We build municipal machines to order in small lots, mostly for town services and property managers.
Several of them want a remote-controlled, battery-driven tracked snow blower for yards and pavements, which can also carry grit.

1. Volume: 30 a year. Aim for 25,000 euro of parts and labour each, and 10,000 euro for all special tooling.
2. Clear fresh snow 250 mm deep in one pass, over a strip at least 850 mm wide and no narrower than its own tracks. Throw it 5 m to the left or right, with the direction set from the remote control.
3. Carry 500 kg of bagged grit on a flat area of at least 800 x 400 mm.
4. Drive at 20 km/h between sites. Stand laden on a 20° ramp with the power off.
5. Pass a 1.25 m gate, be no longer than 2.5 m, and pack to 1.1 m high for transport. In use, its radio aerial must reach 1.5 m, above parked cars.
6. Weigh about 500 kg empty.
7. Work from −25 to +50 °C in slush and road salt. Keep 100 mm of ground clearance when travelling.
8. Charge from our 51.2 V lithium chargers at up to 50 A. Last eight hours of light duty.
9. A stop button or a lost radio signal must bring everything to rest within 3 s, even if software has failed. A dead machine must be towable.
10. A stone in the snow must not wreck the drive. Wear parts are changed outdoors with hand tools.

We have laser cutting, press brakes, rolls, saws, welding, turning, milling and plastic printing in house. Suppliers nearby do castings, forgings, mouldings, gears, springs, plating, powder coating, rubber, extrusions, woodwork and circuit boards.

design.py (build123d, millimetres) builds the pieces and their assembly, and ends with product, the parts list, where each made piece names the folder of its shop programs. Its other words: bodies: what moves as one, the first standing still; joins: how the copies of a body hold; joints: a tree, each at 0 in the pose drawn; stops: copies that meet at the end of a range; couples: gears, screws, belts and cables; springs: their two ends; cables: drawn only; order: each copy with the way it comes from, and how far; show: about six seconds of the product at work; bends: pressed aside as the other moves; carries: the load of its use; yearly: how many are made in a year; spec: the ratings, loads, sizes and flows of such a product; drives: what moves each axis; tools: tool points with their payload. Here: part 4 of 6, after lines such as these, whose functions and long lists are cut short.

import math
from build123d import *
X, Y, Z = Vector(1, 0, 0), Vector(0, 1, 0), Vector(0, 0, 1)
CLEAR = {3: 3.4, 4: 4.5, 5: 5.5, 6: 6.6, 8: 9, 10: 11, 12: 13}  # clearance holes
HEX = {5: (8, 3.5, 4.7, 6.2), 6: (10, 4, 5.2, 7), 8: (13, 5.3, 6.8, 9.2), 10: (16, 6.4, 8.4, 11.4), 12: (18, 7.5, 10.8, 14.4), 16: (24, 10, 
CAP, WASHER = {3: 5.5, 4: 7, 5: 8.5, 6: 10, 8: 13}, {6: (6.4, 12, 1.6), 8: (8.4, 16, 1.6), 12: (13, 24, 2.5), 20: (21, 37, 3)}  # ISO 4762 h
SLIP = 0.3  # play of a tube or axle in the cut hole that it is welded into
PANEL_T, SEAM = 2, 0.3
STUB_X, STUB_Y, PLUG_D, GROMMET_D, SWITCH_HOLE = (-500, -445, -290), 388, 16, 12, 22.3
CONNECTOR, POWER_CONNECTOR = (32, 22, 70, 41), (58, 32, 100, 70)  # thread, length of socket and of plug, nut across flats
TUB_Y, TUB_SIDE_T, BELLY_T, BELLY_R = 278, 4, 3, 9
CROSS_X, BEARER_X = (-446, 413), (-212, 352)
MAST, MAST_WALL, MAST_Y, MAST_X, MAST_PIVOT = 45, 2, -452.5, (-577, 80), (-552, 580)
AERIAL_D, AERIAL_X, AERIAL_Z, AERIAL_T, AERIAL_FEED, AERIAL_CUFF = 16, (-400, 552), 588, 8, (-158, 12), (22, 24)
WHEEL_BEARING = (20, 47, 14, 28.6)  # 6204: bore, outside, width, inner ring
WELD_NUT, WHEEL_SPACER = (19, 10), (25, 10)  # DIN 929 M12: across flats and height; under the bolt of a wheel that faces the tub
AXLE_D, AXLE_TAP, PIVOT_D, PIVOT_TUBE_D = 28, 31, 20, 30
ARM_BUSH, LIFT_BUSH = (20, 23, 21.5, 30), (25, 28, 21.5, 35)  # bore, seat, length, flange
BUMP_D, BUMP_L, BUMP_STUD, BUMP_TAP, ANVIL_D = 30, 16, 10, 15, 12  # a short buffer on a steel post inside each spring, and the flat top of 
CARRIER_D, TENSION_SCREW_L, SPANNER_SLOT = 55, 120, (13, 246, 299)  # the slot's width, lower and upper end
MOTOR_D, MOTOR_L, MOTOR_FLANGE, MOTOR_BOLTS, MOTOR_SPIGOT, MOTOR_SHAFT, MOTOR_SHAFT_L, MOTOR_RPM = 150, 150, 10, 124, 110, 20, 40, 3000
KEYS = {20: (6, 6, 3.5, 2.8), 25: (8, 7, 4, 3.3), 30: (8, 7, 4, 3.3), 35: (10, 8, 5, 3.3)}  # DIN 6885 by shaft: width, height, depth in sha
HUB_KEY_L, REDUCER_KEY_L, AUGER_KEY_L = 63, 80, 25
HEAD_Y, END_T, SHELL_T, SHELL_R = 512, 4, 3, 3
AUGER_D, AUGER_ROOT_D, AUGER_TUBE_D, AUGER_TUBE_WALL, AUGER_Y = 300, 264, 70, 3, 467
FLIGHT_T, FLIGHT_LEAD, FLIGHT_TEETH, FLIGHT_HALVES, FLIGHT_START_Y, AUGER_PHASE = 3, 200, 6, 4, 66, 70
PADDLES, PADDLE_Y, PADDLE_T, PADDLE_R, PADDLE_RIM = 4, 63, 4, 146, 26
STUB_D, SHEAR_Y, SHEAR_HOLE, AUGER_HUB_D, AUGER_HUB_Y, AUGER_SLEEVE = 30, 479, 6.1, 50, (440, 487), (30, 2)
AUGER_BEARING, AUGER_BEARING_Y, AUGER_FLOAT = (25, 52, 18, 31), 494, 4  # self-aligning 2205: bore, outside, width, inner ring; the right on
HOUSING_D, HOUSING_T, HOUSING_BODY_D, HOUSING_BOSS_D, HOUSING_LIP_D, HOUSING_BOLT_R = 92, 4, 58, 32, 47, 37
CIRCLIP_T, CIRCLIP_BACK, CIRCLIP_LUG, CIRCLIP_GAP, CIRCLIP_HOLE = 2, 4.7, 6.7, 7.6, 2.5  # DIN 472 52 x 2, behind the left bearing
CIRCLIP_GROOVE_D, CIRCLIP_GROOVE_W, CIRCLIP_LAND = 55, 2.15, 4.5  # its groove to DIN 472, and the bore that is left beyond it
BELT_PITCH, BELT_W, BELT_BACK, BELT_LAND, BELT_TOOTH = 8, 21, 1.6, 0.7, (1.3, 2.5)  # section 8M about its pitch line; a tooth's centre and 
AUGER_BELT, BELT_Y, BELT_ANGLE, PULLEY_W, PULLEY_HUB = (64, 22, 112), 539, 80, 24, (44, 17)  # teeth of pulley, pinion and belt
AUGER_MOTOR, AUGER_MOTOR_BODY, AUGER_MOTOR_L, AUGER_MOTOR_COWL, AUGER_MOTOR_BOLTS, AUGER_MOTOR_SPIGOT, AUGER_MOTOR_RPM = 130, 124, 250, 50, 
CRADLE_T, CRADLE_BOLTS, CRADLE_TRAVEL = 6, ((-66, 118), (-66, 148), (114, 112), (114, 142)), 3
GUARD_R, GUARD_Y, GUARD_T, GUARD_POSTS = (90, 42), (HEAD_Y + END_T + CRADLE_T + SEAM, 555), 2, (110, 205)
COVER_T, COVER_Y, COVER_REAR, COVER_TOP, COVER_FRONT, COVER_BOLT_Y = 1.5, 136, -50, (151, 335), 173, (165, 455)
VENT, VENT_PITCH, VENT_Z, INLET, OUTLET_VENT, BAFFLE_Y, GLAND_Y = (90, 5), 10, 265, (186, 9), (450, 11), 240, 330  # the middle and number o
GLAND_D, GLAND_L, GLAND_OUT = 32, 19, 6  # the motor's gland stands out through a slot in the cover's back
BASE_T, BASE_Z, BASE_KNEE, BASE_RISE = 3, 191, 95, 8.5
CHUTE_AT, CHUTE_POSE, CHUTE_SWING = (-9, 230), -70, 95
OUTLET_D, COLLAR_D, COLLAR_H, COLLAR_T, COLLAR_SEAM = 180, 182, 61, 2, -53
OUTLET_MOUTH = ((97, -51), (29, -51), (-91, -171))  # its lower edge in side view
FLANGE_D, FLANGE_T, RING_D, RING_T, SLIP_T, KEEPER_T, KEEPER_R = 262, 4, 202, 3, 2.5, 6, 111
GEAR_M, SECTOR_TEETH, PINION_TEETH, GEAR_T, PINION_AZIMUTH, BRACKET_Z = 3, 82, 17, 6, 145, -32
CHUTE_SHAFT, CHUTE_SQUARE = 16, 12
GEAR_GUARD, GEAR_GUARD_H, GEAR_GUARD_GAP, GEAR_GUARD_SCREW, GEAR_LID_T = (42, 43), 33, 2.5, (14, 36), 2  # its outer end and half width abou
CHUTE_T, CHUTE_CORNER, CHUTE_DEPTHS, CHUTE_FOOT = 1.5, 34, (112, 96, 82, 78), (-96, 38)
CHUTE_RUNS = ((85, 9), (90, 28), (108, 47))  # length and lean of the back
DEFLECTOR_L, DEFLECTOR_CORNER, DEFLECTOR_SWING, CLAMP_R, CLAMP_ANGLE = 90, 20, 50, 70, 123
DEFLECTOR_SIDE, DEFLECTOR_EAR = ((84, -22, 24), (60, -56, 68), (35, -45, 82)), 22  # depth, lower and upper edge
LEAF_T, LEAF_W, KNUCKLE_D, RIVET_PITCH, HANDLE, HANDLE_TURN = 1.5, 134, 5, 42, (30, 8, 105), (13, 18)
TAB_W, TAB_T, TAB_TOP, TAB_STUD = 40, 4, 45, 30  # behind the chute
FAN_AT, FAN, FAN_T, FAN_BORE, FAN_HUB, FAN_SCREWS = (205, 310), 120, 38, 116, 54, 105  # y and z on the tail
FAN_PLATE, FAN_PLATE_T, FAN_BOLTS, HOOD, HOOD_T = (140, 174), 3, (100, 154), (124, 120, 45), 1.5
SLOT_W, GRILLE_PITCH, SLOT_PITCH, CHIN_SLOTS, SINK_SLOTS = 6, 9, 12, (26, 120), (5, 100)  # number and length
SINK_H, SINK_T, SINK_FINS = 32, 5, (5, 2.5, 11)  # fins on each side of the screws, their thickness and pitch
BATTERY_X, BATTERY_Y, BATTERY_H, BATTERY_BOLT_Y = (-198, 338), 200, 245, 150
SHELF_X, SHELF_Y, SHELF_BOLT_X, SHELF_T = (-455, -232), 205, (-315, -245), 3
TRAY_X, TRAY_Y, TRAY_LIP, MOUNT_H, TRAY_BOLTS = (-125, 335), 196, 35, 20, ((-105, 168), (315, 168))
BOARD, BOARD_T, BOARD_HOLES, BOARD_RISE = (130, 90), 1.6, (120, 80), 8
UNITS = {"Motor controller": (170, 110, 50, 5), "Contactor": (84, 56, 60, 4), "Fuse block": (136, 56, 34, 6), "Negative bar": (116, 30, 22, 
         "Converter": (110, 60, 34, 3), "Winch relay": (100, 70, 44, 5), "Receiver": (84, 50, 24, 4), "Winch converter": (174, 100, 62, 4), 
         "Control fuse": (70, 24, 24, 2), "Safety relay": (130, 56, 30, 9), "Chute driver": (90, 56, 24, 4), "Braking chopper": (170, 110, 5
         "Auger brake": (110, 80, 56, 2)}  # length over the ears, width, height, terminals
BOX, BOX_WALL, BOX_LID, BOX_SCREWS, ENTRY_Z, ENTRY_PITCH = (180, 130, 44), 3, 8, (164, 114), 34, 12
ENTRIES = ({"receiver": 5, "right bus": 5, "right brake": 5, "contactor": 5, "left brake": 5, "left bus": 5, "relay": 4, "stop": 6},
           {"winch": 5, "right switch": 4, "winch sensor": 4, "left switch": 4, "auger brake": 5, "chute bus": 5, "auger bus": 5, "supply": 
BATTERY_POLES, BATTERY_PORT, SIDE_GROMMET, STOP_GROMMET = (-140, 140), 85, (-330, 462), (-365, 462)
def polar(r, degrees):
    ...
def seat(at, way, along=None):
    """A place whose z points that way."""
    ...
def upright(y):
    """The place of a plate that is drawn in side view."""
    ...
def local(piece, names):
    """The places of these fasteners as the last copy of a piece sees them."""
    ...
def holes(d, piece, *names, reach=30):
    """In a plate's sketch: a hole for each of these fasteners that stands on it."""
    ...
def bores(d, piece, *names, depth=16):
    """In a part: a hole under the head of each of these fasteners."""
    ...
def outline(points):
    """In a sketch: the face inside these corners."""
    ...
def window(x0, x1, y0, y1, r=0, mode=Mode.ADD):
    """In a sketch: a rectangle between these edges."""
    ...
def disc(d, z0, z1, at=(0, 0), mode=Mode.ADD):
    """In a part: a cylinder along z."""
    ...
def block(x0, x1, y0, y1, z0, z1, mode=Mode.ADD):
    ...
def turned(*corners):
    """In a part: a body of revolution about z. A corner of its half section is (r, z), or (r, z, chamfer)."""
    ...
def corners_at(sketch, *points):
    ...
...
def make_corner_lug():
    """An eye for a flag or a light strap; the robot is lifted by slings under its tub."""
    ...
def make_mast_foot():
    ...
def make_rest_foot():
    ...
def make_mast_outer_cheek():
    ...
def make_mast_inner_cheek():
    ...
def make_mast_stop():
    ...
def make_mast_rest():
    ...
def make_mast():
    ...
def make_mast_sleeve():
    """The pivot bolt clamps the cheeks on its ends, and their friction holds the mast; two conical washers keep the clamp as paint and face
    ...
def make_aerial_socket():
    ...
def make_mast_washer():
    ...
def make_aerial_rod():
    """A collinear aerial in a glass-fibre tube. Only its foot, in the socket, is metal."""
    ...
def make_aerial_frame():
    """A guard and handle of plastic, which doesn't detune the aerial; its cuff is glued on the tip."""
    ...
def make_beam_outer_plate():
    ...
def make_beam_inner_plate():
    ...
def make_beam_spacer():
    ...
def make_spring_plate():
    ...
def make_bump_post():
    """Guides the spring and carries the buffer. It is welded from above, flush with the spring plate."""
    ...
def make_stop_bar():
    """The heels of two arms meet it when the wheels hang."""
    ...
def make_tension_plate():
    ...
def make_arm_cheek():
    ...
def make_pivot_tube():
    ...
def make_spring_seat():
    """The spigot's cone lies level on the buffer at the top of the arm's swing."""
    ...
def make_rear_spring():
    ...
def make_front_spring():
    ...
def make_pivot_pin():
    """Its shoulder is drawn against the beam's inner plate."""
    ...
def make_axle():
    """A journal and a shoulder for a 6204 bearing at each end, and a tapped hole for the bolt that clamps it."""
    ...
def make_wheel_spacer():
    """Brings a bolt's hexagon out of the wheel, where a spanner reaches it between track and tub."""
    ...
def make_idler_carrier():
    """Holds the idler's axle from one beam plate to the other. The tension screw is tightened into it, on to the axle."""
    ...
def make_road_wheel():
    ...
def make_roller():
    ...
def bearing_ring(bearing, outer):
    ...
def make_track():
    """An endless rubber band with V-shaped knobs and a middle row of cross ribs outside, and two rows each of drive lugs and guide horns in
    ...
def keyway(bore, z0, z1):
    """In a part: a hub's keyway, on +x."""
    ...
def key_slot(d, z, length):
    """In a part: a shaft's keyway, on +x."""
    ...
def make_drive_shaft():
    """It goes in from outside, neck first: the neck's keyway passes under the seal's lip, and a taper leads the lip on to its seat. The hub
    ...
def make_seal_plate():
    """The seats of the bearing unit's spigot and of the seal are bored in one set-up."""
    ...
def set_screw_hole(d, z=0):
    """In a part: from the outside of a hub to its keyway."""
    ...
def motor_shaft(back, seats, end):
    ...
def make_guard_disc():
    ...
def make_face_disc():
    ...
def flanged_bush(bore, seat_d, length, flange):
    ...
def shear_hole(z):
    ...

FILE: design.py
def flight_outline():
    """The toothed edge of half a turn, seen along the axis."""
    step = 180 / FLIGHT_TEETH
    return [polar(d / 2, (k + part) * step) for k in range(FLIGHT_TEETH) for d, part in ((AUGER_ROOT_D, 0), (AUGER_D, 0.75))] + [polar(AUGER_ROOT_D / 2, 180)]


def flight_section(r0, r1, way):
    """The upper or lower side of the flight in a plane through the axis: sheet of one thickness lies steeper near the tube."""
    return [Vector(r, way * FLIGHT_T / 2 * math.hypot(1, FLIGHT_LEAD / math.tau / r)) for r in (r0 * (r1 / r0) ** (k / 5) for k in range(6))]


def make_flight_left():
    r0, r1 = AUGER_TUBE_D / 2 + 0.1, AUGER_D / 2 + 3
    upper, lower = flight_section(r0, r1, 1), flight_section(r0, r1, -1)
    with BuildPart() as flight:
        with BuildSketch(Plane.XZ):
            with BuildLine():
                Spline(*upper)
                Line(upper[-1], lower[-1])
                Spline(*lower[::-1])
                Line(lower[0], upper[0])
            make_face()
        sweep(path=Helix(FLIGHT_LEAD, FLIGHT_LEAD / 2 - 0.1, r0, mode=Mode.PRIVATE), is_frenet=True)
        with BuildSketch():
            outline([(AUGER_ROOT_D / 2, -10), *flight_outline(), (-AUGER_ROOT_D / 2, -10)])
        extrude(amount=FLIGHT_LEAD, both=True, mode=Mode.INTERSECT)
    return flight.part


def make_flight_right():
    with BuildPart() as flight:
        mirror(make_flight_left(), Plane.XZ)
    return flight.part


def make_paddle():
    """A channel whose rims reach down round the tube."""
    root = AUGER_TUBE_D / 2
    half = [(PADDLE_Y, -PADDLE_RIM, root / 2, PADDLE_R), (PADDLE_Y, PADDLE_T / 2, root, PADDLE_R)]
    with BuildPart() as paddle:
        add(bent(half + [(-x, *rest) for x, *rest in half[::-1]], PADDLE_T, PADDLE_T))
        with Locations(Rot(0, 90, 0)):
            Cylinder(root - 0.01, 3 * PADDLE_Y, mode=Mode.SUBTRACT)
    return paddle.part


def auger_stub(*tip):
    """Its bearing is pressed on up to the shoulder."""
    r, start = STUB_D / 2 - 0.04, AUGER_HUB_Y[0]
    with BuildPart() as stub:
        turned((0, start), (r, start, 1), (r, AUGER_BEARING_Y, 0.5), (JOURNAL_R, AUGER_BEARING_Y), *tip)
        shear_hole(SHEAR_Y)
    return stub.part


def make_idle_stub():
    return auger_stub((JOURNAL_R, SLEEVE_Y[0], 1), (0, SLEEVE_Y[0]))


def make_drive_stub():
    neck = AUGER_BEARING[0] / 2 - 0.01
    with BuildPart() as stub:
        add(auger_stub((JOURNAL_R, SLEEVE_Y[0]), (neck, SLEEVE_Y[0] + 1), (neck, STUB_END, 1), (0, STUB_END)))
        key_slot(AUGER_BEARING[0], AUGER_KEY_Y, AUGER_KEY_L)
    return stub.part


def make_auger_sleeve():
    """Between the left bearing and the pulley: that bearing locates the auger."""
    d, wall = AUGER_SLEEVE
    with BuildPart() as sleeve:
        turned((d / 2 - wall, 0), (d / 2, 0), (d / 2, SLEEVE_Y[1] - SLEEVE_Y[0]), (d / 2 - wall, SLEEVE_Y[1] - SLEEVE_Y[0]))
    return sleeve.part


def bearing_housing(seat_d, lead, play, *middle):
    """The seat of an auger bearing, with a flange that is bolted outside the end plate."""
    mouth, floor, seat_r = AUGER_BEARING_Y - lead - END_OUT, SLEEVE_Y[0] + play - END_OUT, seat_d / 2
    with BuildPart() as housing:
        turned((HOUSING_D / 2, HOUSING_T, 0.5), (HOUSING_D / 2, 0), (HOUSING_BODY_D / 2, 0), (HOUSING_BODY_D / 2, mouth, 0.5), (seat_r, mouth, 0.5), (seat_r, floor), (HOUSING_LIP_D / 2, floor), *middle)
        with Locations((-HOUSING_BOLT_R, 0), (HOUSING_BOLT_R, 0)):
            Cylinder(CLEAR[8] / 2, 3 * HOUSING_T, mode=Mode.SUBTRACT)
    return housing.part


def make_closed_housing():
    """The bearing's outer ring slides in it, greased, and so takes up the widths of the welded head and auger."""
    return bearing_housing(AUGER_BEARING[1] + 0.03, AUGER_FLOAT, AUGER_FLOAT, (HOUSING_LIP_D / 2, 1), (0, 1), (0, 16), (HOUSING_BOSS_D / 2, 16, 3), (HOUSING_BOSS_D / 2, HOUSING_T + 6),
                           (HOUSING_BOSS_D / 2 + 1.5, HOUSING_T + 2.5), (HOUSING_BOSS_D / 2 + 4, HOUSING_T + 0.7), (HOUSING_BOSS_D / 2 + 7, HOUSING_T))

def make_open_housing():
    """The bearing's outer ring lies between the lip and a circlip, and so takes the auger's thrust both ways."""
    with BuildPart() as housing:
        add(bearing_housing(AUGER_BEARING[1] - 0.02, CIRCLIP_GROOVE_W + CIRCLIP_LAND, 0, (HOUSING_LIP_D / 2, HOUSING_T)))
        disc(CIRCLIP_GROOVE_D, AUGER_BEARING_Y - END_OUT - CIRCLIP_GROOVE_W, AUGER_BEARING_Y - END_OUT, mode=Mode.SUBTRACT)
    return housing.part


def make_auger_circlip():
    """Sprung into its groove."""
    outer = CIRCLIP_GROOVE_D / 2
    reach = outer - CIRCLIP_LUG + CIRCLIP_HOLE
    turn = math.degrees(math.asin((CIRCLIP_GAP / 2 + CIRCLIP_HOLE) / reach))
    with BuildPart() as ring:
        with BuildSketch() as flat:
            Circle(outer + CIRCLIP_BACK)
            with Locations((0, -0.2 * CIRCLIP_BACK)):
                Circle(outer - 0.8 * CIRCLIP_BACK, mode=Mode.SUBTRACT)  # it thins towards its lugs
            with Locations(Rot(0, 0, turn) * Pos(-CIRCLIP_GAP / 4, -outer)):
                Rectangle(2 * CIRCLIP_HOLE + CIRCLIP_GAP / 2, 2 * CIRCLIP_LUG)
            mirror(about=Plane.YZ)
            Circle(outer, mode=Mode.INTERSECT)
            Rectangle(CIRCLIP_GAP, 2 * outer, align=(Align.CENTER, Align.MAX), mode=Mode.SUBTRACT)
            fillet(flat.vertices(), 0.2 * CIRCLIP_BACK)
            with Locations(*[polar(reach, way * turn - 90) for way in (-1, 1)]):
                Circle(CIRCLIP_HOLE / 2, mode=Mode.SUBTRACT)  # for the pliers
        extrude(amount=CIRCLIP_T)
    return ring.part


def make_auger_motor():
    """A fan on its shaft draws air into the cowl and blows it along the fins."""
    cowl = -AUGER_MOTOR_L - AUGER_MOTOR_COWL
    with BuildPart() as motor:
        with BuildSketch():
            RectangleRounded(AUGER_MOTOR, AUGER_MOTOR, 8)
        extrude(amount=-20)
        with BuildSketch():
            RectangleRounded(AUGER_MOTOR_BODY, AUGER_MOTOR_BODY, 34)
        extrude(amount=cowl)
        with BuildSketch(Plane.XY.offset(-20)):
            with PolarLocations(AUGER_MOTOR_BODY / 2, 4):
                with GridLocations(0, 11, 1, 6):
                    Rectangle(20, 7)
        extrude(amount=20 - AUGER_MOTOR_L, mode=Mode.SUBTRACT)
        disc(90, cowl, cowl + 2, mode=Mode.SUBTRACT)  # the fan's grille
        block(AUGER_GLAND.X + GLAND_L, 0, -32, 32, AUGER_GLAND.Z - 32, AUGER_GLAND.Z + 32)  # terminal box
        with Locations(seat(AUGER_GLAND, X)):
            Cylinder(GLAND_D / 2, GLAND_L, align=(Align.CENTER, Align.CENTER, Align.MIN))
        disc(AUGER_MOTOR_SPIGOT, 0, 4)
        disc(MOTOR_SHAFT + 0.1, -60, 4, mode=Mode.SUBTRACT)
        bores(8, "Auger motor", "Auger motor bolt", depth=CRADLE_T + 18)
    return motor.part


def make_auger_motor_rotor():
    teeth = BELT_Y - END_OUT
    return motor_shaft(-59, ((teeth - PULLEY_W / 2, teeth + PULLEY_W / 2),), teeth + PULLEY_W / 2 + 1.5)


def toothed_rim(teeth):
    """In a part: a pulley's teeth, with a gap on +x."""
    with BuildSketch() as section:
        Circle(pitch_radius(teeth) - BELT_LAND - 0.03)
        with PolarLocations(pitch_radius(teeth) - BELT_TOOTH[0], teeth):
            Circle(BELT_TOOTH[1] + 0.3, mode=Mode.SUBTRACT)
    extrude(section.sketch, amount=PULLEY_W / 2, both=True)


def pulley_bore(bore, screw):
    """In a part: a finished bore with its keyway, and a set screw over it that is reached through the rim."""
    disc(bore, -PULLEY_W, PULLEY_W, mode=Mode.SUBTRACT)
    keyway(bore, -PULLEY_W, PULLEY_W)
    set_screw_hole(screw)


def make_auger_pulley():
    hub_d, hub_end = PULLEY_HUB
    with BuildPart() as pulley:
        toothed_rim(AUGER_BELT[0])
        for way in (-1, 1):
            disc(2 * pitch_radius(AUGER_BELT[0]) - 22, way * 6, way * PULLEY_W / 2, mode=Mode.SUBTRACT)
        disc(hub_d, -hub_end, PULLEY_W / 2)
        pulley_bore(AUGER_BEARING[0], 8)
    return pulley.part


def make_auger_pinion():
    with BuildPart() as pinion:
        toothed_rim(AUGER_BELT[1])
        for way in (-1, 1):
            disc(2 * pitch_radius(AUGER_BELT[1]) + 4, way * PULLEY_W / 2, way * (PULLEY_W / 2 + 1.5))  # flanges
        pulley_bore(MOTOR_SHAFT, 6)
    return pinion.part


def round_pulleys(r0, r1):
    """In a sketch: an outline round the auger's axis and its motor's, which lies on +x."""
    far, way = Vector(AUGER_APART, 0), math.degrees(math.acos((r0 - r1) / AUGER_APART))
    with BuildLine() as edge:
        ThreePointArc(polar(r0, way), (-r0, 0), polar(r0, -way))
        Line(polar(r0, -way), far + polar(r1, -way))
        ThreePointArc(far + polar(r1, -way), far + Vector(r1), far + polar(r1, way))
        Line(far + polar(r1, way), polar(r0, way))
    return edge.edges()


def make_auger_belt():
    with BuildPart() as belt:
        with BuildSketch():
            for rise, mode in ((BELT_BACK, Mode.ADD), (-BELT_LAND, Mode.SUBTRACT)):
                make_face(round_pulleys(*[pitch_radius(teeth) + rise for teeth in AUGER_BELT[:2]]), mode=mode)
            with Locations(*BELT_TEETH):
                Circle(BELT_TOOTH[1])
        extrude(amount=BELT_W / 2, both=True)
    return belt.part


def cover_section(rise):
    """The inside of the motor cover, down to this height over its base."""
    return [(COVER_REAR, BASE_TOP + rise), (COVER_REAR, COVER_TOP[1]), COVER_TOP, COVER_NOSE + Vector(0, rise), (BASE_KNEE, BASE_TOP + COVER_T + rise)]


def make_cradle_plate():
    """Carries the auger motor, and is raised in its slots to tension the belt. It lies on the end plate round the bearing, and is the back of the belt's guard."""
    rear, low, front = CRADLE_BOLTS[0][0] - 14, CRADLE_BOLTS[2][1] - 16, COVER_NOSE - polar(36, BASE_RISE)
    with BuildSketch() as back:
        make_face(round_pulleys(*GUARD_R))
    with BuildPart() as cradle:
        with BuildSketch() as plate:
            outline([*cover_section(0)[:4], front, (front.X, low), (rear, low), (rear, BASE_TOP)])
            fillet(corners_at(plate, *cover_section(0)[1:4]), 2 * COVER_T)
            add(back.sketch, rotation=BELT_ANGLE)
            Circle(HOUSING_D / 2 + 2 * CRADLE_TRAVEL, mode=Mode.SUBTRACT)
            holes(AUGER_MOTOR_SPIGOT + SLIP, "Cradle plate", "Auger motor")
            holes(CLEAR[8], "Cradle plate", "Auger motor bolt")
            with Locations(*CRADLE_BOLTS):
                SlotCenterToCenter(2 * CRADLE_TRAVEL, CLEAR[8], rotation=90, mode=Mode.SUBTRACT)
        extrude(amount=CRADLE_T / 2, both=True)
    return cradle.part


def make_cradle_base():
    knee = Vector(BASE_KNEE, BASE_Z)
    with BuildPart() as base:
        add(strip([(COVER_REAR - 24, BASE_Z), knee, knee + polar(COVER_FRONT - BASE_KNEE, BASE_RISE)], END_OUT - COVER_Y, BASE_T, BASE_T))
        bores(6.4, "Cradle base", "Cover rear bolt")
        bores(CLEAR[5], "Cradle base", "Cover front bolt")
    return base.part


def make_cover():
    """It lifts straight off the wired motor: the gland's slot is open at the foot, and the front flange stops short of the cradle plate."""
    middle = (COVER_Y + END_OUT + CRADLE_T) / 2
    with BuildPart() as cover:
        add(strip([(COVER_REAR - 24, BASE_TOP), *cover_section(0)[:4], COVER_NOSE - polar(26, BASE_RISE)], END_OUT + CRADLE_T - COVER_Y, COVER_T, COVER_T))
        block(BASE_KNEE, 2 * COVER_FRONT, BASE_Z, COVER_NOSE.Y + 4 * COVER_T, middle - END_OUT + 1, -middle, mode=Mode.SUBTRACT)
        bores(CLEAR[5], "Cover", "Cover rear bolt", depth=4)
        bores(6.4, "Cover", "Cover front bolt", depth=6)
        with BuildSketch(Plane.YZ.offset(COVER_REAR)):  # the motor's cooling air goes in and out on either side of the baffle
            for y, count in (INLET, OUTLET_VENT):
                with Locations((VENT_Z, middle - y)):
                    with GridLocations(0, VENT_PITCH, 1, count):
                        SlotOverall(*VENT)
            with Locations((BASE_Z, middle - GLAND_Y)):
                SlotCenterToCenter(2 * (AUGER_MOTOR_AT.Y - BASE_Z), GLAND_D + 2)
        extrude(amount=30, both=True, mode=Mode.SUBTRACT)
    return cover.part


def make_cover_end():
    with BuildPart() as end:
        with BuildSketch() as plate:
            outline(cover_section(0.3))
            fillet(corners_at(plate, *cover_section(0.3)[1:4]), 2 * COVER_T)
        extrude(amount=COVER_T / 2, both=True)
    return end.part


def make_cover_baffle():
    """Stands round the motor's cowl, so that the fan doesn't draw its own warm air."""
    half = AUGER_MOTOR_BODY / 2 + 1
    with BuildPart() as baffle:
        add(make_cover_end())
        with BuildSketch():
            window(AUGER_MOTOR_AT.X - half, AUGER_MOTOR_AT.X + half, 0, AUGER_MOTOR_AT.Y + half, 34)
        extrude(amount=COVER_T, both=True, mode=Mode.SUBTRACT)
    return baffle.part


def make_guard_rim():
    """Closes on the cradle plate all round."""
    with BuildPart() as rim:
        with BuildSketch():
            make_face(round_pulleys(*GUARD_R))
            make_face(round_pulleys(*[r - GUARD_T for r in GUARD_R]), mode=Mode.SUBTRACT)
            with Locations(Location((AUGER_APART / 2, sum(GUARD_R) / 2), (0, 0, -math.degrees(math.asin((GUARD_R[0] - GUARD_R[1]) / AUGER_APART))))):
                Rectangle(0.5, 20, mode=Mode.SUBTRACT)  # seam
        extrude(amount=(GUARD_Y[1] - GUARD_Y[0]) / 2, both=True)
    return rim.part


def make_guard_face():
    with BuildPart() as face:
        with BuildSketch():
            make_face(round_pulleys(*GUARD_R))
            holes(CLEAR[6], "Guard face", "Guard bolt")
        extrude(amount=GUARD_T / 2, both=True)
    return face.part


def make_guard_post():
    length = GUARD_Y[1] - END_OUT - CRADLE_T
    with BuildPart() as post:
        turned((0, 0), (7, 0), (7, length, 0.5), (3, length), (3, length - 14), (0, length - 14))
    return post.part


# ---------------------------------------------------------------- chute

def rolled_tube(d, z0, z1):
    """In a part: rolled sheet, with its seam on +x."""
    with BuildSketch(Plane.XZ.rotated((0, 0, 0.1))) as wall:
        window(d / 2 - COLLAR_T, d / 2, z0, z1)
    revolve(wall.sketch, Axis.Z, 359.8)


def make_outlet():
    (front, high), (knee, _), (back, low) = OUTLET_MOUTH
    with BuildPart() as tube:
        rolled_tube(OUTLET_D, low - 5, RING_TOP)
        with BuildSketch(Plane.XZ):
            outline([*OUTLET_MOUTH, (back, low - 10), (front, low - 10)])
        extrude(amount=OUTLET_D, both=True, mode=Mode.SUBTRACT)
    with BuildPart() as outlet:  # its edges are square to the sheet
        thicken(tube.faces().sort_by(SortBy.AREA)[-1], amount=-COLLAR_T)
    return outlet.part


def flat_ring(d, bore, t):
    with BuildPart() as ring:
        with BuildSketch():
            Circle(d / 2)
            Circle(bore / 2, mode=Mode.SUBTRACT)
        extrude(amount=t / 2, both=True)
    return ring.part


def make_outlet_ring():
    return flat_ring(RING_D, OUTLET_D + SLIP, RING_T)


def make_slip_ring():
    return flat_ring(RING_D, COLLAR_D - 2 * COLLAR_T, SLIP_T)


def make_chute_flange():
    with BuildPart() as flange:
        add(flat_ring(FLANGE_D, COLLAR_D - 2 * COLLAR_T, FLANGE_T))
        bores(CLEAR[6], "Chute flange", "Keeper bolt")
    return flange.part


def make_chute_sector():
    """Turns round the outlet's ring, and is toothed as far as the chute swings."""
    pitch_r, step, mesh = GEAR_M * SECTOR_TEETH / 2, 360 / SECTOR_TEETH, PINION_AZIMUTH - CHUTE_POSE
    gaps = [mesh + k * step for k in range(math.floor((CHUTE_POSE - CHUTE_SWING) / step) - 2, math.ceil((CHUTE_POSE + CHUTE_SWING) / step) + 3)]
    with BuildPart() as sector:
        with BuildSketch():
            Circle(pitch_r + GEAR_M)
            Circle(RING_D / 2 + SLIP, mode=Mode.SUBTRACT)
            with Locations(*[Rot(0, 0, angle) for angle in gaps]):
                add(tooth_gap(SECTOR_TEETH), mode=Mode.SUBTRACT)
            holes(CLEAR[6], "Chute sector", "Keeper bolt")
        extrude(amount=GEAR_T / 2, both=True)
    return sector.part


def make_keeper():
    with BuildPart() as keeper:
        with BuildSketch():
            Circle(KEEPER_R + 8)
            Circle(OUTLET_D / 2 + 4, mode=Mode.SUBTRACT)
            window(0, FLANGE_D, -20, 20, mode=Mode.INTERSECT)
            with Locations((KEEPER_R, 0)):
                Circle(CLEAR[6] / 2, mode=Mode.SUBTRACT)
        extrude(amount=KEEPER_T / 2, both=True)
    return keeper.part


def make_chute_motor_bracket():
    with BuildPart() as bracket:
        with BuildSketch():
            window(-GEARS_APART, 46, -GEAR_GUARD[1], GEAR_GUARD[1], 6)
            with Locations((-GEARS_APART, 0)):
                Circle(OUTLET_D / 2, mode=Mode.SUBTRACT)
            Circle(CHUTE_SHAFT / 2 + 2, mode=Mode.SUBTRACT)
            holes(CLEAR[5], "Chute motor bracket", "Chute motor screw")
            holes(5, "Chute motor bracket", "Gear guard screw", reach=2 * GEAR_GUARD_H)
        extrude(amount=END_T / 2, both=True)
    return bracket.part


def gear_guard_outline(piece, r):
    """In a sketch: round the pinion, as far in as this radius about the chute's axis."""
    end, side = GEAR_GUARD
    window(-end, end, -side, side, 8)
    with Locations((-GEARS_APART, 0)):
        Circle(r, mode=Mode.SUBTRACT)
    holes(CLEAR[5], piece, "Gear guard screw", reach=2 * GEAR_GUARD_H)


def make_gear_guard():
    """Shuts the pinion in. It follows keepers, sector and flange in three steps, so that no finger gets to the mesh."""
    flange_top, axis = -BRACKET_Z - END_T, (-GEARS_APART, 0)
    floor = flange_top + GEAR_LOW - 2
    with BuildPart() as guard:
        with BuildSketch():
            gear_guard_outline("Gear guard", KEEPER_R + 8 + GEAR_GUARD_GAP)
        extrude(amount=GEAR_GUARD_H)
        disc(GEAR_M * (SECTOR_TEETH + 2) + 2 * GEAR_GUARD_GAP, floor, GEAR_GUARD_H, axis, mode=Mode.SUBTRACT)
        disc(FLANGE_D + 2 * GEAR_GUARD_GAP, flange_top - FLANGE_T - 2, GEAR_GUARD_H, axis, mode=Mode.SUBTRACT)
        disc(GEAR_M * (PINION_TEETH + 2) + 2 * GEAR_GUARD_GAP, floor, GEAR_GUARD_H, mode=Mode.SUBTRACT)
        disc(CHUTE_SHAFT + 4, 0, floor, mode=Mode.SUBTRACT)
        for at in CHUTE_MOTOR_BOLTS:
            disc(CAP[5] + 1.5, 0, 6, at, mode=Mode.SUBTRACT)
    return guard.part


def make_gear_lid():
    """Reaches over the flange's rim."""
    with BuildPart() as lid:
        with BuildSketch():
            gear_guard_outline("Gear lid", KEEPER_R + 8 + GEAR_GUARD_GAP)
        extrude(amount=GEAR_LID_T / 2, both=True)
    return lid.part


def make_chute_motor():
    with BuildPart() as motor:
        with BuildSketch():
            window(-20, 44, -27, 27, 8)
        extrude(amount=-38)
        with Locations(seat((88, 0, -19), X)):
            Cylinder(18.5, 88)
        disc(18, -44, -38)  # the lever that takes the worm wheel out of drive, for turning the chute by its handle; drawn fixed
        block(0, 55, -5, 5, -48, -44)
        disc(CHUTE_SHAFT + 0.1, -20, 0, mode=Mode.SUBTRACT)
        bores(5, "Chute motor", "Chute motor screw", depth=END_T + 10)
    return motor.part


def make_chute_motor_shaft():
    top = PINION_LOW + GEAR_T - 0.3
    with BuildPart() as shaft:
        turned((0, -19), (CHUTE_SHAFT / 2, -19), (CHUTE_SHAFT / 2, top, 0.5), (3, top), (3, top - 14), (0, top - 14))
        with BuildSketch(Plane.XY.offset(PINION_LOW)):
            Circle(CHUTE_SHAFT)
            Rectangle(CHUTE_SQUARE, CHUTE_SQUARE, mode=Mode.SUBTRACT)
        extrude(amount=GEAR_T, mode=Mode.SUBTRACT)
    return shaft.part


def make_chute_pinion():
    with BuildPart() as pinion:
        with BuildSketch():
            Circle(GEAR_M * (PINION_TEETH / 2 + 1))
            with PolarLocations(0, PINION_TEETH):
                add(tooth_gap(PINION_TEETH), mode=Mode.SUBTRACT)
            RectangleRounded(CHUTE_SQUARE + 0.2, CHUTE_SQUARE + 0.2, 1, mode=Mode.SUBTRACT)  # the square that drives it
        extrude(amount=GEAR_T / 2, both=True)
    return pinion.part


def make_collar():
    with BuildPart() as collar:
        rolled_tube(COLLAR_D, 0, COLLAR_H)
        bores(CLEAR[6], "Collar", "Chute bolt", depth=6)
    return collar.part


def make_chute_handle():
    width, t, height = HANDLE
    with BuildPart() as handle:
        with BuildSketch() as plate:
            window(-width / 2, width / 2, 0, height)
            fillet(plate.vertices().group_by(Axis.Y)[-1], 8)
        extrude(amount=t / 2, both=True)
    return handle.part


def make_chute_tab():
    """Welded on the flange; the chute's stud drops into its slot, so that the chute can't tip about its two side bolts."""
    lean = math.radians(CHUTE_RUNS[0][1])
    with BuildPart() as tab:
        with BuildSketch() as plate:
            window(-TAB_W / 2, TAB_W / 2, -(CHUTE_FOOT[1] + CHUTE_T * math.sin(lean)) / math.cos(lean), TAB_TOP)
            fillet(plate.vertices().group_by(Axis.Y)[-1], 8)
            with Locations((0, TAB_TOP)):
                SlotCenterToCenter(2 * (TAB_TOP - TAB_STUD), CLEAR[6], rotation=90, mode=Mode.SUBTRACT)
        extrude(amount=TAB_T / 2, both=True)
    return tab.part


def chute_run(k):
    """One of the three mitred channels of the chute."""
    leans = [lean for _, lean in CHUTE_RUNS]
    below, above = [math.tan(math.radians(b - a) / 2) for a, b in ((leans[k - 1] if k else -leans[0], leans[k]), (leans[k], leans[min(k + 1, 2)]))]
    length, (foot, top), side = CHUTE_RUNS[k][0], CHUTE_DEPTHS[k:k + 2], COLLAR_D / 2
    half = [(foot, side), (CHUTE_CORNER, side), (0, side - CHUTE_CORNER)]
    with BuildPart() as run:
        add(bent([(x, y, x * below + 0.15, length - x * above - 0.15) for x, y in [(x, -y) for x, y in half] + half[::-1]], CHUTE_T, CHUTE_T))
        with BuildSketch(Plane.XZ):
            outline([(foot, foot * below + 0.15), (foot, length), (top, length), (top, length - top * above)])  # the sides narrow toward the top
        extrude(amount=COLLAR_D, both=True, mode=Mode.SUBTRACT)
    return run.part


def make_chute_foot():
    with BuildPart() as run:
        add(chute_run(0))
        bores(CLEAR[6], "Chute foot", "Chute bolt", depth=4)
        bores(6, "Chute foot", "Chute stud", depth=4)
    return run.part


def make_chute_middle():
    return chute_run(1)


def make_chute_top():
    with BuildPart() as run:
        add(chute_run(2))
        bores(4.1, "Chute top", "Chute rivet", depth=4)
        bores(8.7, "Chute top", "Clamp nut", depth=4)
    return run.part


def make_deflector():
    back = -LEAF_T / 2
    half = [*[(x, DEFLECTOR_Y, *edges) for x, *edges in DEFLECTOR_SIDE], (back, DEFLECTOR_Y, -DEFLECTOR_EAR, DEFLECTOR_L)]
    swing = CenterArc((0, 0), CLAMP_R, CLAMP_ANGLE - DEFLECTOR_SWING + 0.2, DEFLECTOR_SWING - 0.4)
    with BuildPart() as deflector:
        add(bent([(x, -y, *edges) for x, y, *edges in half] + half[::-1], CHUTE_T, DEFLECTOR_CORNER))
        with BuildSketch(Plane.YZ):
            window(-LEAF_W / 2 - 1, LEAF_W / 2 + 1, -2 * DEFLECTOR_EAR, 4, 4)  # room for the hinge
        extrude(amount=3 * CHUTE_T, both=True, mode=Mode.SUBTRACT)
        with BuildSketch(Plane.ZX):
            SlotArc(swing, CLEAR[6])
        extrude(amount=COLLAR_D, both=True, mode=Mode.SUBTRACT)
        bores(4.1, "Deflector", "Deflector rivet", depth=4)
    return deflector.part


def hinge_leaf(reach, knuckles, rivets):
    step = LEAF_W / 5
    with BuildPart() as leaf:
        block(-LEAF_T / 2, LEAF_T / 2, -LEAF_W / 2, LEAF_W / 2, math.copysign(KNUCKLE_D / 2 + 0.3, reach), reach)
        for k in knuckles:
            block(-LEAF_T / 2, LEAF_T / 2, (k - 0.49) * step, (k + 0.49) * step, 0, reach)
            with Locations(seat((0, k * step, 0), Y)):
                Cylinder(KNUCKLE_D / 2, 0.98 * step)
        with Locations(Rot(90, 0, 0)):
            Cylinder(1.25, LEAF_W) if reach < 0 else Cylinder(1.3, LEAF_W, mode=Mode.SUBTRACT)  # the pin
        bores(4.1, "Deflector", rivets, depth=4)
    return leaf.part


def make_hinge_fixed_leaf():
    return hinge_leaf(-25, (-2, 0, 2), "Chute rivet")


def make_hinge_moving_leaf():
    return hinge_leaf(22, (-1, 1), "Deflector rivet")


# ---------------------------------------------------------------- electrics

def make_battery():
    with BuildPart() as battery:
        with BuildSketch():
            window(*BATTERY_X, -BATTERY_Y, BATTERY_Y, 8)
        extrude(amount=BATTERY_H)
        block(BEARER_X[0] - 14, BEARER_X[1] + 14, 20 - BATTERY_Y, BATTERY_Y - 20, 0, 4)  # feet
        for y in BATTERY_POLES:
            disc(16, BATTERY_H, BATTERY_H + 14, (BATTERY_X[0] + 33, y))
        disc(24, BATTERY_H, BATTERY_H + 14, (BATTERY_X[0] + 33, BATTERY_PORT))  # the charging port of its BMS
        bores(CLEAR[8], "Battery", "Battery screw", depth=6)
        bores(6, "Battery", "Tray mount", depth=21)
        bores(5, "Battery", "Fuse screw", depth=14)
    return battery.part


def make_shelf():
    """Of aluminium: a controller lies on it at each side, over a heat sink, with thermal paste on both faces."""
    with BuildPart() as shelf:
        with BuildSketch():
            window(*SHELF_X, -SHELF_Y, SHELF_Y, 5)
            holes(CLEAR[5], "Shelf", "Shelf screw")
            holes(CLEAR[5], "Shelf", "Shelf unit screw", "Sink screw")
        extrude(amount=SHELF_T / 2, both=True)
    return shelf.part


def make_tray():
    with BuildPart() as tray:
        add(strip([(-TRAY_Y, TRAY_LIP), (-TRAY_Y, 0), (TRAY_Y, 0), (TRAY_Y, TRAY_LIP)], TRAY_X[1] - TRAY_X[0], SHELF_T, SHELF_T))
        bores(CLEAR[6], "Tray", "Tray screw", depth=8)
        bores(CLEAR[5], "Tray", "Tray unit screw", depth=8)
    return tray.part


def terminal_points(unit):
    """The tops of a boxed unit's terminals."""
    length, width, height, count = UNITS[unit]
    return [Vector((k - (count - 1) / 2) * (length - 24) / count, 0, height) for k in range(count)]


def boxed_unit(unit):
    length, width, height, count = UNITS[unit]
    with BuildPart() as box:
        with BuildSketch():
            RectangleRounded(length, width, 3)
            with GridLocations(length - 12, 0, 2, 1):
                Circle(CLEAR[5] / 2, mode=Mode.SUBTRACT)
        extrude(amount=3)
        with BuildSketch():
            RectangleRounded(length - 24, width, 3)
        extrude(amount=height - 6)
        with Locations(*terminal_points(unit)):
            Cylinder(min(6, 0.35 * (length - 24) / count), 6, align=(Align.CENTER, Align.CENTER, Align.MAX))
    return box.part


def make_control_board():
    with BuildPart() as board:
        with BuildSketch():
            Rectangle(*BOARD)
            holes(3.2, "Control board", "Board screw")
        extrude(amount=BOARD_T)
    return board.part


def box_walls(z0, z1):
    """In a part: the control box's outer shape between these heights."""
    with BuildSketch(Plane.XY.offset(z0)) as section:
        RectangleRounded(*BOX[:2], 8)
    extrude(section.sketch, amount=z1 - z0)


def box_room(z0, z1):
    """In a part: the room inside the control box, round the posts of its lid screws."""
    with BuildSketch(Plane.XY.offset(z0)) as section:
        Rectangle(BOX[0] - 2 * BOX_WALL, BOX[1] - 2 * BOX_WALL)
        with GridLocations(*BOX_SCREWS, 2, 2):
            RectangleRounded(14, 14, 2, mode=Mode.SUBTRACT)
    extrude(section.sketch, amount=z1 - z0, mode=Mode.SUBTRACT)


def make_control_box():
    with BuildPart() as box:
        block(-BOX[0] / 2 - 12, BOX[0] / 2 + 12, -15, 15, 0, 3)  # ears
        box_walls(0, BOX[2])
        box_room(BOX_WALL, BOX[2])
        with GridLocations(*BOARD_HOLES, 2, 2):
            Cylinder(3, BOARD_RISE, align=(Align.CENTER, Align.CENTER, Align.MIN))
        bores(3, "Control box", "Board screw", depth=BOARD_T + 6.5)
        bores(4, "Control box", "Lid screw", depth=16)
        with GridLocations(BOX[0] + 12, 0, 2, 1):
            Cylinder(CLEAR[5] / 2, 8, mode=Mode.SUBTRACT)
        for name, d in (ENTRIES[0] | ENTRIES[1]).items():
            with Locations(entry(name)):
                Cylinder(d / 2, 3 * BOX_WALL, mode=Mode.SUBTRACT)  # a membrane that grips the cable
    return box.part


def make_box_lid():
    with BuildPart() as lid:
        box_walls(0, BOX_LID)
        box_room(0, BOX_LID - BOX_WALL)
        bores(CLEAR[4], "Box lid", "Lid screw")
        with Locations(*local("Box lid", ["Lid screw"])):
            Cylinder(4, BOX_LID, align=(Align.CENTER, Align.CENTER, Align.MIN), mode=Mode.SUBTRACT)
    return lid.part


def make_tray_mount():
    with BuildPart() as mount:
        turned((0, -18), (3, -18), (3, 0), (10, 0), (10, MOUNT_H), (3, MOUNT_H), (3, MOUNT_H - 6), (0, MOUNT_H - 6))
    return mount.part


def make_stop_button():
    with BuildPart() as button:
        turned((0, -13), (11, -13), (11, 0), (14.75, 0), (14.75, 11, 1), (9, 11), (9, 20), (20, 20, 1.5), (20, 39, 7), (0, 39))
    return button.part


def make_stop_button_contacts():
    with BuildPart() as contacts:
        disc(29, -19, -BELLY_T)
        block(-10, 10, -19, 19, -47, -19)
        disc(22, -13, 0, mode=Mode.SUBTRACT)
    return contacts.part


def make_isolator():
    with BuildPart() as isolator:
        turned((0, 14), (11, 14), (11, -PANEL_T), (26, -PANEL_T), (26, -40, 3), (0, -40))
        for y in (-13, 13):
            disc(10, -50, -40, (0, y))
    return isolator.part


def make_isolator_key():
    with BuildPart() as key:
        turned((11, 0), (16, 0), (16, 18, 2), (0, 18), (0, 14.5), (11, 14.5))
        block(-28, 28, -5, 5, 18, 34)
    return key.part


def panel_socket(connector):
    r, length = connector[0] / 2, connector[1]
    with BuildPart() as socket:
        turned((0, -length - 2), (r - 4, -length - 2), (r - 4, -12), (r, -12), (r, 0), (r + 4, 0), (r + 4, 4), (r, 4), (r, length, 1), (0, length))
    return socket.part


def socket_nut(connector):
    with BuildPart() as nut:
        hexagon(connector[3], 0, 7)
        disc(connector[0], 0, 7, mode=Mode.SUBTRACT)
    return nut.part


def screw_cap(connector, *end):
    """A coupling ring on a panel socket's thread."""
    r, length = connector[0] / 2, connector[1]
    with BuildPart() as cap:
        turned((0, length), (r, length), (r, 8), (r + 4, 8, 1), (r + 4, length + 4, 1), *end)
    return cap.part


def cable_plug(connector):
    d, length, plug, _ = connector
    return screw_cap(connector, (d / 2, length + 4), (d / 2, plug - d / 2), (0.4 * d, plug), (0, plug))


def make_charging_cap():
    return screw_cap(CONNECTOR, (0, CONNECTOR[1] + 4))


def grommet(hole, bore, t):
    rim = hole / 2 + 2.5
    with BuildPart() as ring:
        turned((bore / 2, 2), (rim, 2, 1), (rim, 0), (hole / 2, 0), (hole / 2, -t), (rim - 1, -t), (hole / 2 - 0.5, -t - 2), (bore / 2, -t - 2))
    return ring.part


def make_blanking_plug():
    with BuildPart() as plug:
        turned((0, 13), (10, 13, 2), (10, 0), (PLUG_D / 2, 0), (PLUG_D / 2, -PANEL_T), (PLUG_D / 2 + 0.4, -PANEL_T - 0.4), (PLUG_D / 2 - 0.4, -9), (PLUG_D / 2 - 1.2, -9), (PLUG_D / 2 - 1.2, 11), (0, 11))
    return plug.part


def make_stub_aerial():
    with BuildPart() as aerial:
        turned((0, -13), (4, -13), (4, 0), (8, 0), (8, 5, 1), (4, 5), (4, 22), (10, 25), (10, 28, 0.5), (0, 28))
    return aerial.part


def make_cable_tie():
    rod = Vector(AERIAL_Y - MAST_Y, AERIAL_Z - MAST_PIVOT[1])
    inside = [(MAST / 2, -MAST / 2), (MAST / 2, MAST / 2), (-MAST / 2, MAST / 2), rod + Vector(-AERIAL_D / 2, 6), rod + Vector(-AERIAL_D / 2, -5), (-MAST / 2, -MAST / 2)]
    with BuildPart() as tie:
        with BuildSketch():
            outline(inside)
            offset(amount=1.2)
            Polygon(*[tuple(Vector(p))[:2] for p in inside], align=None, mode=Mode.SUBTRACT)
        extrude(amount=2.4, both=True)
    return tie.part


def rubber_buffer(d, height, thread, stud):
    with BuildPart() as stop:
        turned((0, -stud), (thread / 2, -stud), (thread / 2, 0), (d / 2, 0), (d / 2, height, 1), (0, height))
    return stop.part


# ---------------------------------------------------------------- cooling

def make_heat_sink():
    (length, width, *_), (count, t, pitch) = UNITS["Motor controller"], SINK_FINS
    with BuildPart() as sink:
        with BuildSketch():
            window(-width / 2, width / 2, 0, SINK_T)
            with Locations(*[(way * ((width - t) / 2 - k * pitch), SINK_H / 2) for way in (-1, 1) for k in range(count)]):
                Rectangle(t, SINK_H)
        extrude(amount=length / 2, both=True)
        bores(CLEAR[5], "Heat sink", "Nose sink screw", depth=3 + SINK_T)
    return sink.part


def make_fan_frame():
    with BuildPart() as frame:
        with BuildSketch():
            RectangleRounded(FAN, FAN, 6)
            Circle(FAN_BORE / 2, mode=Mode.SUBTRACT)
            with GridLocations(FAN_SCREWS, FAN_SCREWS, 2, 2):
                Circle(CLEAR[4] / 2, mode=Mode.SUBTRACT)
        extrude(amount=-FAN_T)
        with BuildSketch(Plane.XY.offset(-FAN_T)):
            Circle(FAN_HUB / 2)
            for turn in (0, 90):
                Rectangle(FAN - 2, 5, rotation=turn)  # struts
        extrude(amount=4.5)
        disc(8, -FAN_T, -12)  # the bearings' tube
    return frame.part


def make_fan_rotor():
    with BuildPart() as rotor:
        with Locations(*[Rot(0, 0, k * 360 / 7) * Pos((FAN_HUB + FAN_BORE) / 4 - 3, 0, -20) * Rot(45, 0, 0) for k in range(7)]):
            Box((FAN_BORE - FAN_HUB) / 2, 28, 1.5)
        disc(FAN_HUB, 4.7 - FAN_T, -6)
        disc(8.1, -FAN_T, -11.8, mode=Mode.SUBTRACT)
    return rotor.part


def make_fan_plate():
    """Carries the fan, which comes out with it, and is its finger guard."""
    rows = [(k + 0.5) * GRILLE_PITCH for k in range(-6, 6)]
    with BuildPart() as plate:
        with BuildSketch():
            RectangleRounded(*FAN_PLATE, 6)
            for x in rows:
                with Locations((x, 0)):
                    SlotOverall(round(2 * math.sqrt(FAN_BORE ** 2 / 4 - x ** 2)), SLOT_W, rotation=90, mode=Mode.SUBTRACT)
            holes(CLEAR[6], "Fan plate", "Fan plate bolt")
            holes(4, "Fan plate", "Fan screw", reach=2 * FAN_T)
        extrude(amount=FAN_PLATE_T / 2, both=True)
    return plate.part


def make_fan_hood():
    """Open below, so that the fan draws no falling snow."""
    width, height, depth = HOOD
    roof = height / 2 + HOOD_T + 0.5
    with BuildPart() as hood:
        with Locations(upright(0)):
            add(strip([(-width / 2, 0), (-width / 2, depth), (width / 2, depth), (width / 2, 0)], height, HOOD_T, HOOD_T))
        with Locations(seat((0, 0, 0), X, Y)):
            add(strip([(0, depth), (roof, depth), (roof, 0)], width - 2 * HOOD_T - 1, HOOD_T, HOOD_T))
    return hood.part


# ---------------------------------------------------------------- standard parts

def hexagon(flats, z0, z1):
    with BuildSketch(Plane.XY.offset(z0)) as section:
        RegularPolygon(flats / 2, 6, major_radius=False)
    extrude(section.sketch, amount=z1 - z0)


def hex_bolt(d, length):
    flats, head, *_ = HEX[d]
    with BuildPart() as bolt:
        hexagon(flats, 0, head)
        turned((0, 0), (d / 2, 0), (d / 2, -length, 0.6), (0, -length))
    return bolt.part


def flange_bolt(length):
    with BuildPart() as bolt:
        turned((0, 4), (9, 4), (13.3, 1.8), (13.3, 0), (6, 0), (6, -length, 1), (0, -length))
        hexagon(16, 4, 11.5)
    return bolt.part


def make_carriage_bolt():
    with BuildPart() as bolt:
        turned((0, 4.5), (4, 4), (7.5, 2.5), (10, 0.6), (10, 0), (4, 0), (4, -25, 0.6), (0, -25))
        block(-4, 4, -4, 4, -5, 0)
    return bolt.part

def cap_screw(d, length):
    with BuildPart() as screw:
        turned((0, d), (CAP[d] / 2, d, d / 10), (CAP[d] / 2, 0), (d / 2, 0), (d / 2, -length, d / 10), (0, -length))
        with BuildSketch(Plane.XY.offset(d)):
            RegularPolygon(0.4 * d, 6, major_radius=False)
        extrude(amount=-d / 2, mode=Mode.SUBTRACT)
    return screw.part


def set_screw(d, length):
    with BuildPart() as screw:
        turned((0, 0), (d / 2, 0), (d / 2, -length, 0.6), (0, -length))
        with BuildSketch():
            RegularPolygon(d / 4, 6, major_radius=False)
        extrude(amount=-0.39 * length, mode=Mode.SUBTRACT)
    return screw.part


def lock_nut(d):
    flats, _, height, total = HEX[d]
    with BuildPart() as nut:
        hexagon(flats, 0, height)
        turned((0, height), (0.47 * flats, height), (0.4 * flats, total), (0, total))
        disc(d, 0, total, mode=Mode.SUBTRACT)
    return nut.part


def plain_nut(d):
    with BuildPart() as nut:
        hexagon(HEX[d][0], 0, HEX[d][2])
        disc(d, 0, HEX[d][2], mode=Mode.SUBTRACT)
    return nut.part


def make_weld_nut():
    flats, height = WELD_NUT
    with BuildPart() as nut:
        hexagon(flats, 0, height)
        disc(12, 0, height, mode=Mode.SUBTRACT)
    return nut.part


def make_button_screw():
    with BuildPart() as screw:
        turned((0, 2.75), (1.9, 2.75), (4.3, 1.1), (4.75, 0.4), (4.75, 0), (2.5, 0), (2.5, -12, 0.6), (0, -12))
        with BuildSketch(Plane.XY.offset(2.75)):
            RegularPolygon(1.5, 6, major_radius=False)
        extrude(amount=-1.6, mode=Mode.SUBTRACT)
    return screw.part


def make_wing_screw():
    with BuildPart() as screw:
        turned((0, 8), (5.5, 8), (6.5, 0), (3, 0), (3, -25, 0.6), (0, -25))
        with BuildSketch(Plane.XZ) as wings:
            for way in (-1, 1):
                outline([(way * x, z) for x, z in ((2, 2), (5.5, 2), (18.5, 9), (13, 19), (2, 7))])
            fillet([v for v in wings.vertices() if v.Y > 8], 4.5)
        extrude(amount=1.4, both=True)
    return screw.part


def clinch_nut(d, shank, body, height):
    with BuildPart() as nut:
        turned((d / 2, -0.9), (shank / 2, -0.9), (shank / 2, 0), (body / 2, 0), (body / 2, height), (d / 2, height))
    return nut.part


def make_clinch_stud():
    with BuildPart() as stud:
        turned((0, 0), (3, 0), (3, 16, 0.6), (0, 16))
    return stud.part


def washer(bore, outside, t):
    with BuildPart() as ring:
        turned((bore / 2, 0), (outside / 2, 0), (outside / 2, t), (bore / 2, t))
    return ring.part


def make_rivet():
    with BuildPart() as rivet:
        turned((0, 2.4), (2.2, 1.7), (3.5, 0), (2, 0), (2, -3), (3.5, -3), (2.2, -4.7), (0, -5.4))
    return rivet.part


def parallel_key(shaft, length):
    width, height, *_ = KEYS[shaft]
    with BuildPart() as key:
        with BuildSketch():
            SlotOverall(length, width)
        extrude(amount=height)
    return key.part


def copies(name, piece):
    return [place * piece for place in AT[name]]


if __name__ == "__main__":
    assembly = Compound(children=[
        *copies("Belly", make_belly()),  # Belly
        *copies("Tub side", make_tub_side()),  # Tub side
        *copies("Fender", make_fender()),  # Fender
        *copies("Rear panel", make_rear_panel()),  # Rear panel
        *copies("Bulkhead", make_bulkhead()),  # Bulkhead
        *copies("Tow eye", make_tow_eye()),  # Tow eye
        *copies("Floor bearer", make_floor_bearer()),  # Floor bearer
        *copies("Bearer strip", make_bearer_strip()),  # Bearer strip
        *copies("Rear cross tube", make_rear_cross_tube()),  # Rear cross tube
        *copies("Tube strip", make_tube_strip()),  # Tube strip
        *copies("Front cross tube", make_front_cross_tube()),  # Front cross tube
        *copies("Wall post", make_wall_post()),  # Wall post
        *copies("Short wall post", make_short_wall_post()),  # Short wall post
        *copies("Rail", make_rail()),  # Rail
        *copies("Rib", make_rib()),  # Rib
        *copies("Nose post", make_nose_post()),  # Nose post
        *copies("Nose rib", make_nose_rib()),  # Nose rib
        *copies("Skirt backing", make_skirt_backing()),  # Skirt backing
        *copies("Corner backing", make_corner_backing()),  # Corner backing
        *copies("Skirt", make_skirt()),  # Skirt
        *copies("Shoulder left", make_shoulder_left()),  # Shoulder left
        *copies("Shoulder right", make_shoulder_right()),  # Shoulder right
        *copies("Nose skirt", make_nose_skirt()),  # Nose skirt
        *copies("Corner facet", make_corner_facet()),  # Corner facet
        *copies("Roof", make_roof()),  # Roof
        *copies("Well", make_well()),  # Well
        *copies("Well wall", make_well_wall()),  # Well wall
        *copies("Glacis", make_glacis()),  # Glacis
        *copies("Front plate", make_front_plate()),  # Front plate
        *copies("Hatch", make_hatch()),  # Hatch
        *copies("Hatch pad", make_hatch_pad()),  # Hatch pad
        *copies("Deck", make_deck()),  # Deck
        *copies("Deck pad", make_deck_pad()),  # Deck pad
        *copies("Deck rib", make_deck_rib()),  # Deck rib
        *copies("Deck hook", make_deck_hook()),  # Deck hook
        *copies("Corner lug", make_corner_lug()),  # Corner lug
        *copies("Hatch gasket", make_hatch_gasket()),  # Hatch gasket
        *copies("Deck gasket", make_deck_gasket()),  # Deck gasket
        *copies("Skirt bolt", hex_bolt(6, 10)),  # Skirt bolt
        *copies("Shoulder bolt", hex_bolt(6, 10)),  # Shoulder bolt
        *copies("Roof bolt", hex_bolt(6, 10)),  # Roof bolt
        *copies("Nose skirt bolt", hex_bolt(6, 10)),  # Nose skirt bolt
        *copies("Corner bolt", hex_bolt(6, 10)),  # Corner bolt
        *copies("Glacis bolt", hex_bolt(6, 10)),  # Glacis bolt
        *copies("Front bolt", hex_bolt(6, 10)),  # Front bolt
        *copies("Deck bolt", hex_bolt(6, 16)),  # Deck bolt
        *copies("Hatch bolt", hex_bolt(6, 16)),  # Hatch bolt
        *copies("Foot bolt", hex_bolt(6, 16)),  # Foot bolt
        *copies("Bracket bolt", hex_bolt(6, 16)),  # Bracket bolt
        *copies("Bracket nut", lock_nut(6)),  # Bracket nut
        *copies("Blanking plug", make_blanking_plug()),  # Blanking plug
        *copies("Stub aerial", make_stub_aerial()),  # Stub aerial
        *copies("Stub aerial nut", lock_nut(8)),  # Stub aerial nut
        *copies("Mast foot", make_mast_foot()),  # Mast foot
        *copies("Rest foot", make_rest_foot()),  # Rest foot
        *copies("Mast outer cheek", make_mast_outer_cheek()),  # Mast outer cheek
        *copies("Mast inner cheek", make_mast_inner_cheek()),  # Mast inner cheek
        *copies("Mast stop", make_mast_stop()),  # Mast stop
        *copies("Mast rest", make_mast_rest()),  # Mast rest
        *copies("Mast", make_mast()),  # Mast
        *copies("Mast sleeve", make_mast_sleeve()),  # Mast sleeve
        *copies("Aerial socket", make_aerial_socket()),  # Aerial socket
        *copies("Aerial rod", make_aerial_rod()),  # Aerial rod
        *copies("Aerial frame", make_aerial_frame()),  # Aerial frame
        *copies("Mast bolt", hex_bolt(10, 90)),  # Mast bolt
        *copies("Mast washer", make_mast_washer()),  # Mast washer
        *copies("Mast nut", lock_nut(10)),  # Mast nut
        *copies("Socket screw", make_button_screw()),  # Socket screw
        *copies("Cable tie", make_cable_tie()),  # Cable tie
        *copies("Lead grommet", grommet(GROMMET_D, 8, PANEL_T)),  # Lead grommet
        *copies("Beam outer plate", make_beam_outer_plate()),  # Beam outer plate
        *copies("Beam inner plate", make_beam_inner_plate()),  # Beam inner plate
        *copies("Beam spacer", make_beam_spacer()),  # Beam spacer
        *copies("Spring plate", make_spring_plate()),  # Spring plate
        *copies("Bump post", make_bump_post()),  # Bump post
        *copies("Stop bar", make_stop_bar()),  # Stop bar
        *copies("Tension plate", make_tension_plate()),  # Tension plate
        *copies("Arm cheek", make_arm_cheek()),  # Arm cheek
        *copies("Pivot tube", make_pivot_tube()),  # Pivot tube
        *copies("Spring seat", make_spring_seat()),  # Spring seat
        *copies("Wheel axle", make_axle()),  # Wheel axle
        *copies("Roller axle", make_axle()),  # Roller axle
        *copies("Idler axle", make_axle()),  # Idler axle
        *copies("Idler carrier", make_idler_carrier()),  # Idler carrier
        *copies("Pivot pin", make_pivot_pin()),  # Pivot pin
        *copies("Pivot washer", washer(*WASHER[PIVOT_D])),  # Pivot washer
        *copies("Rear spring", make_rear_spring()),  # Rear spring
        *copies("Front spring", make_front_spring()),  # Front spring
        *copies("Arm bush", flanged_bush(*ARM_BUSH)),  # Arm bush
        *copies("Bump stop", rubber_buffer(BUMP_D, BUMP_L, 8, BUMP_STUD)),  # Bump stop
        *copies("Beam bolt", hex_bolt(12, 200)),  # Beam bolt
        *copies("Tension screw", hex_bolt(12, TENSION_SCREW_L)),  # Tension screw
        *copies("Tension nut", plain_nut(12)),  # Tension nut
        *copies("Jam nut", plain_nut(12)),  # Jam nut
        *copies("Beam nut", make_weld_nut()),  # Beam nut
        *copies("Pivot nut", lock_nut(12)),  # Pivot nut
        *copies("Road wheel", make_road_wheel()),  # Road wheel
        *copies("Road wheel bearing outer", bearing_ring(WHEEL_BEARING, True)),  # Road wheel bearing outer
        *copies("Road wheel bearing inner", bearing_ring(WHEEL_BEARING, False)),  # Road wheel bearing inner
        *copies("Roller", make_roller()),  # Roller
        *copies("Idler", make_roller()),  # Idler
        *copies("Roller bearing outer", bearing_ring(WHEEL_BEARING, True)),  # Roller bearing outer
        *copies("Idler bearing outer", bearing_ring(WHEEL_BEARING, True)),  # Idler bearing outer
        *copies("Roller bearing inner", bearing_ring(WHEEL_BEARING, False)),  # Roller bearing inner
        *copies("Idler bearing inner", bearing_ring(WHEEL_BEARING, False)),  # Idler bearing inner
        *copies("Road wheel bolt", flange_bolt(25)),  # Road wheel bolt
        *copies("Roller bolt", flange_bolt(25)),  # Roller bolt
        *copies("Idler bolt", flange_bolt(25)),  # Idler bolt
        *copies("Wheel spacer", make_wheel_spacer()),  # Wheel spacer
        *copies("Inner wheel bolt", flange_bolt(35)),  # Inner wheel bolt

        *copies("Track", make_track()),  # Track
        *copies("Drive shaft", make_drive_shaft()),  # Drive shaft
        *copies("Seal plate", make_seal_plate()),  # Seal plate
        *copies("Guard disc", make_guard_disc()),  # Guard disc
        *copies("Face disc", make_face_disc()),  # Face disc
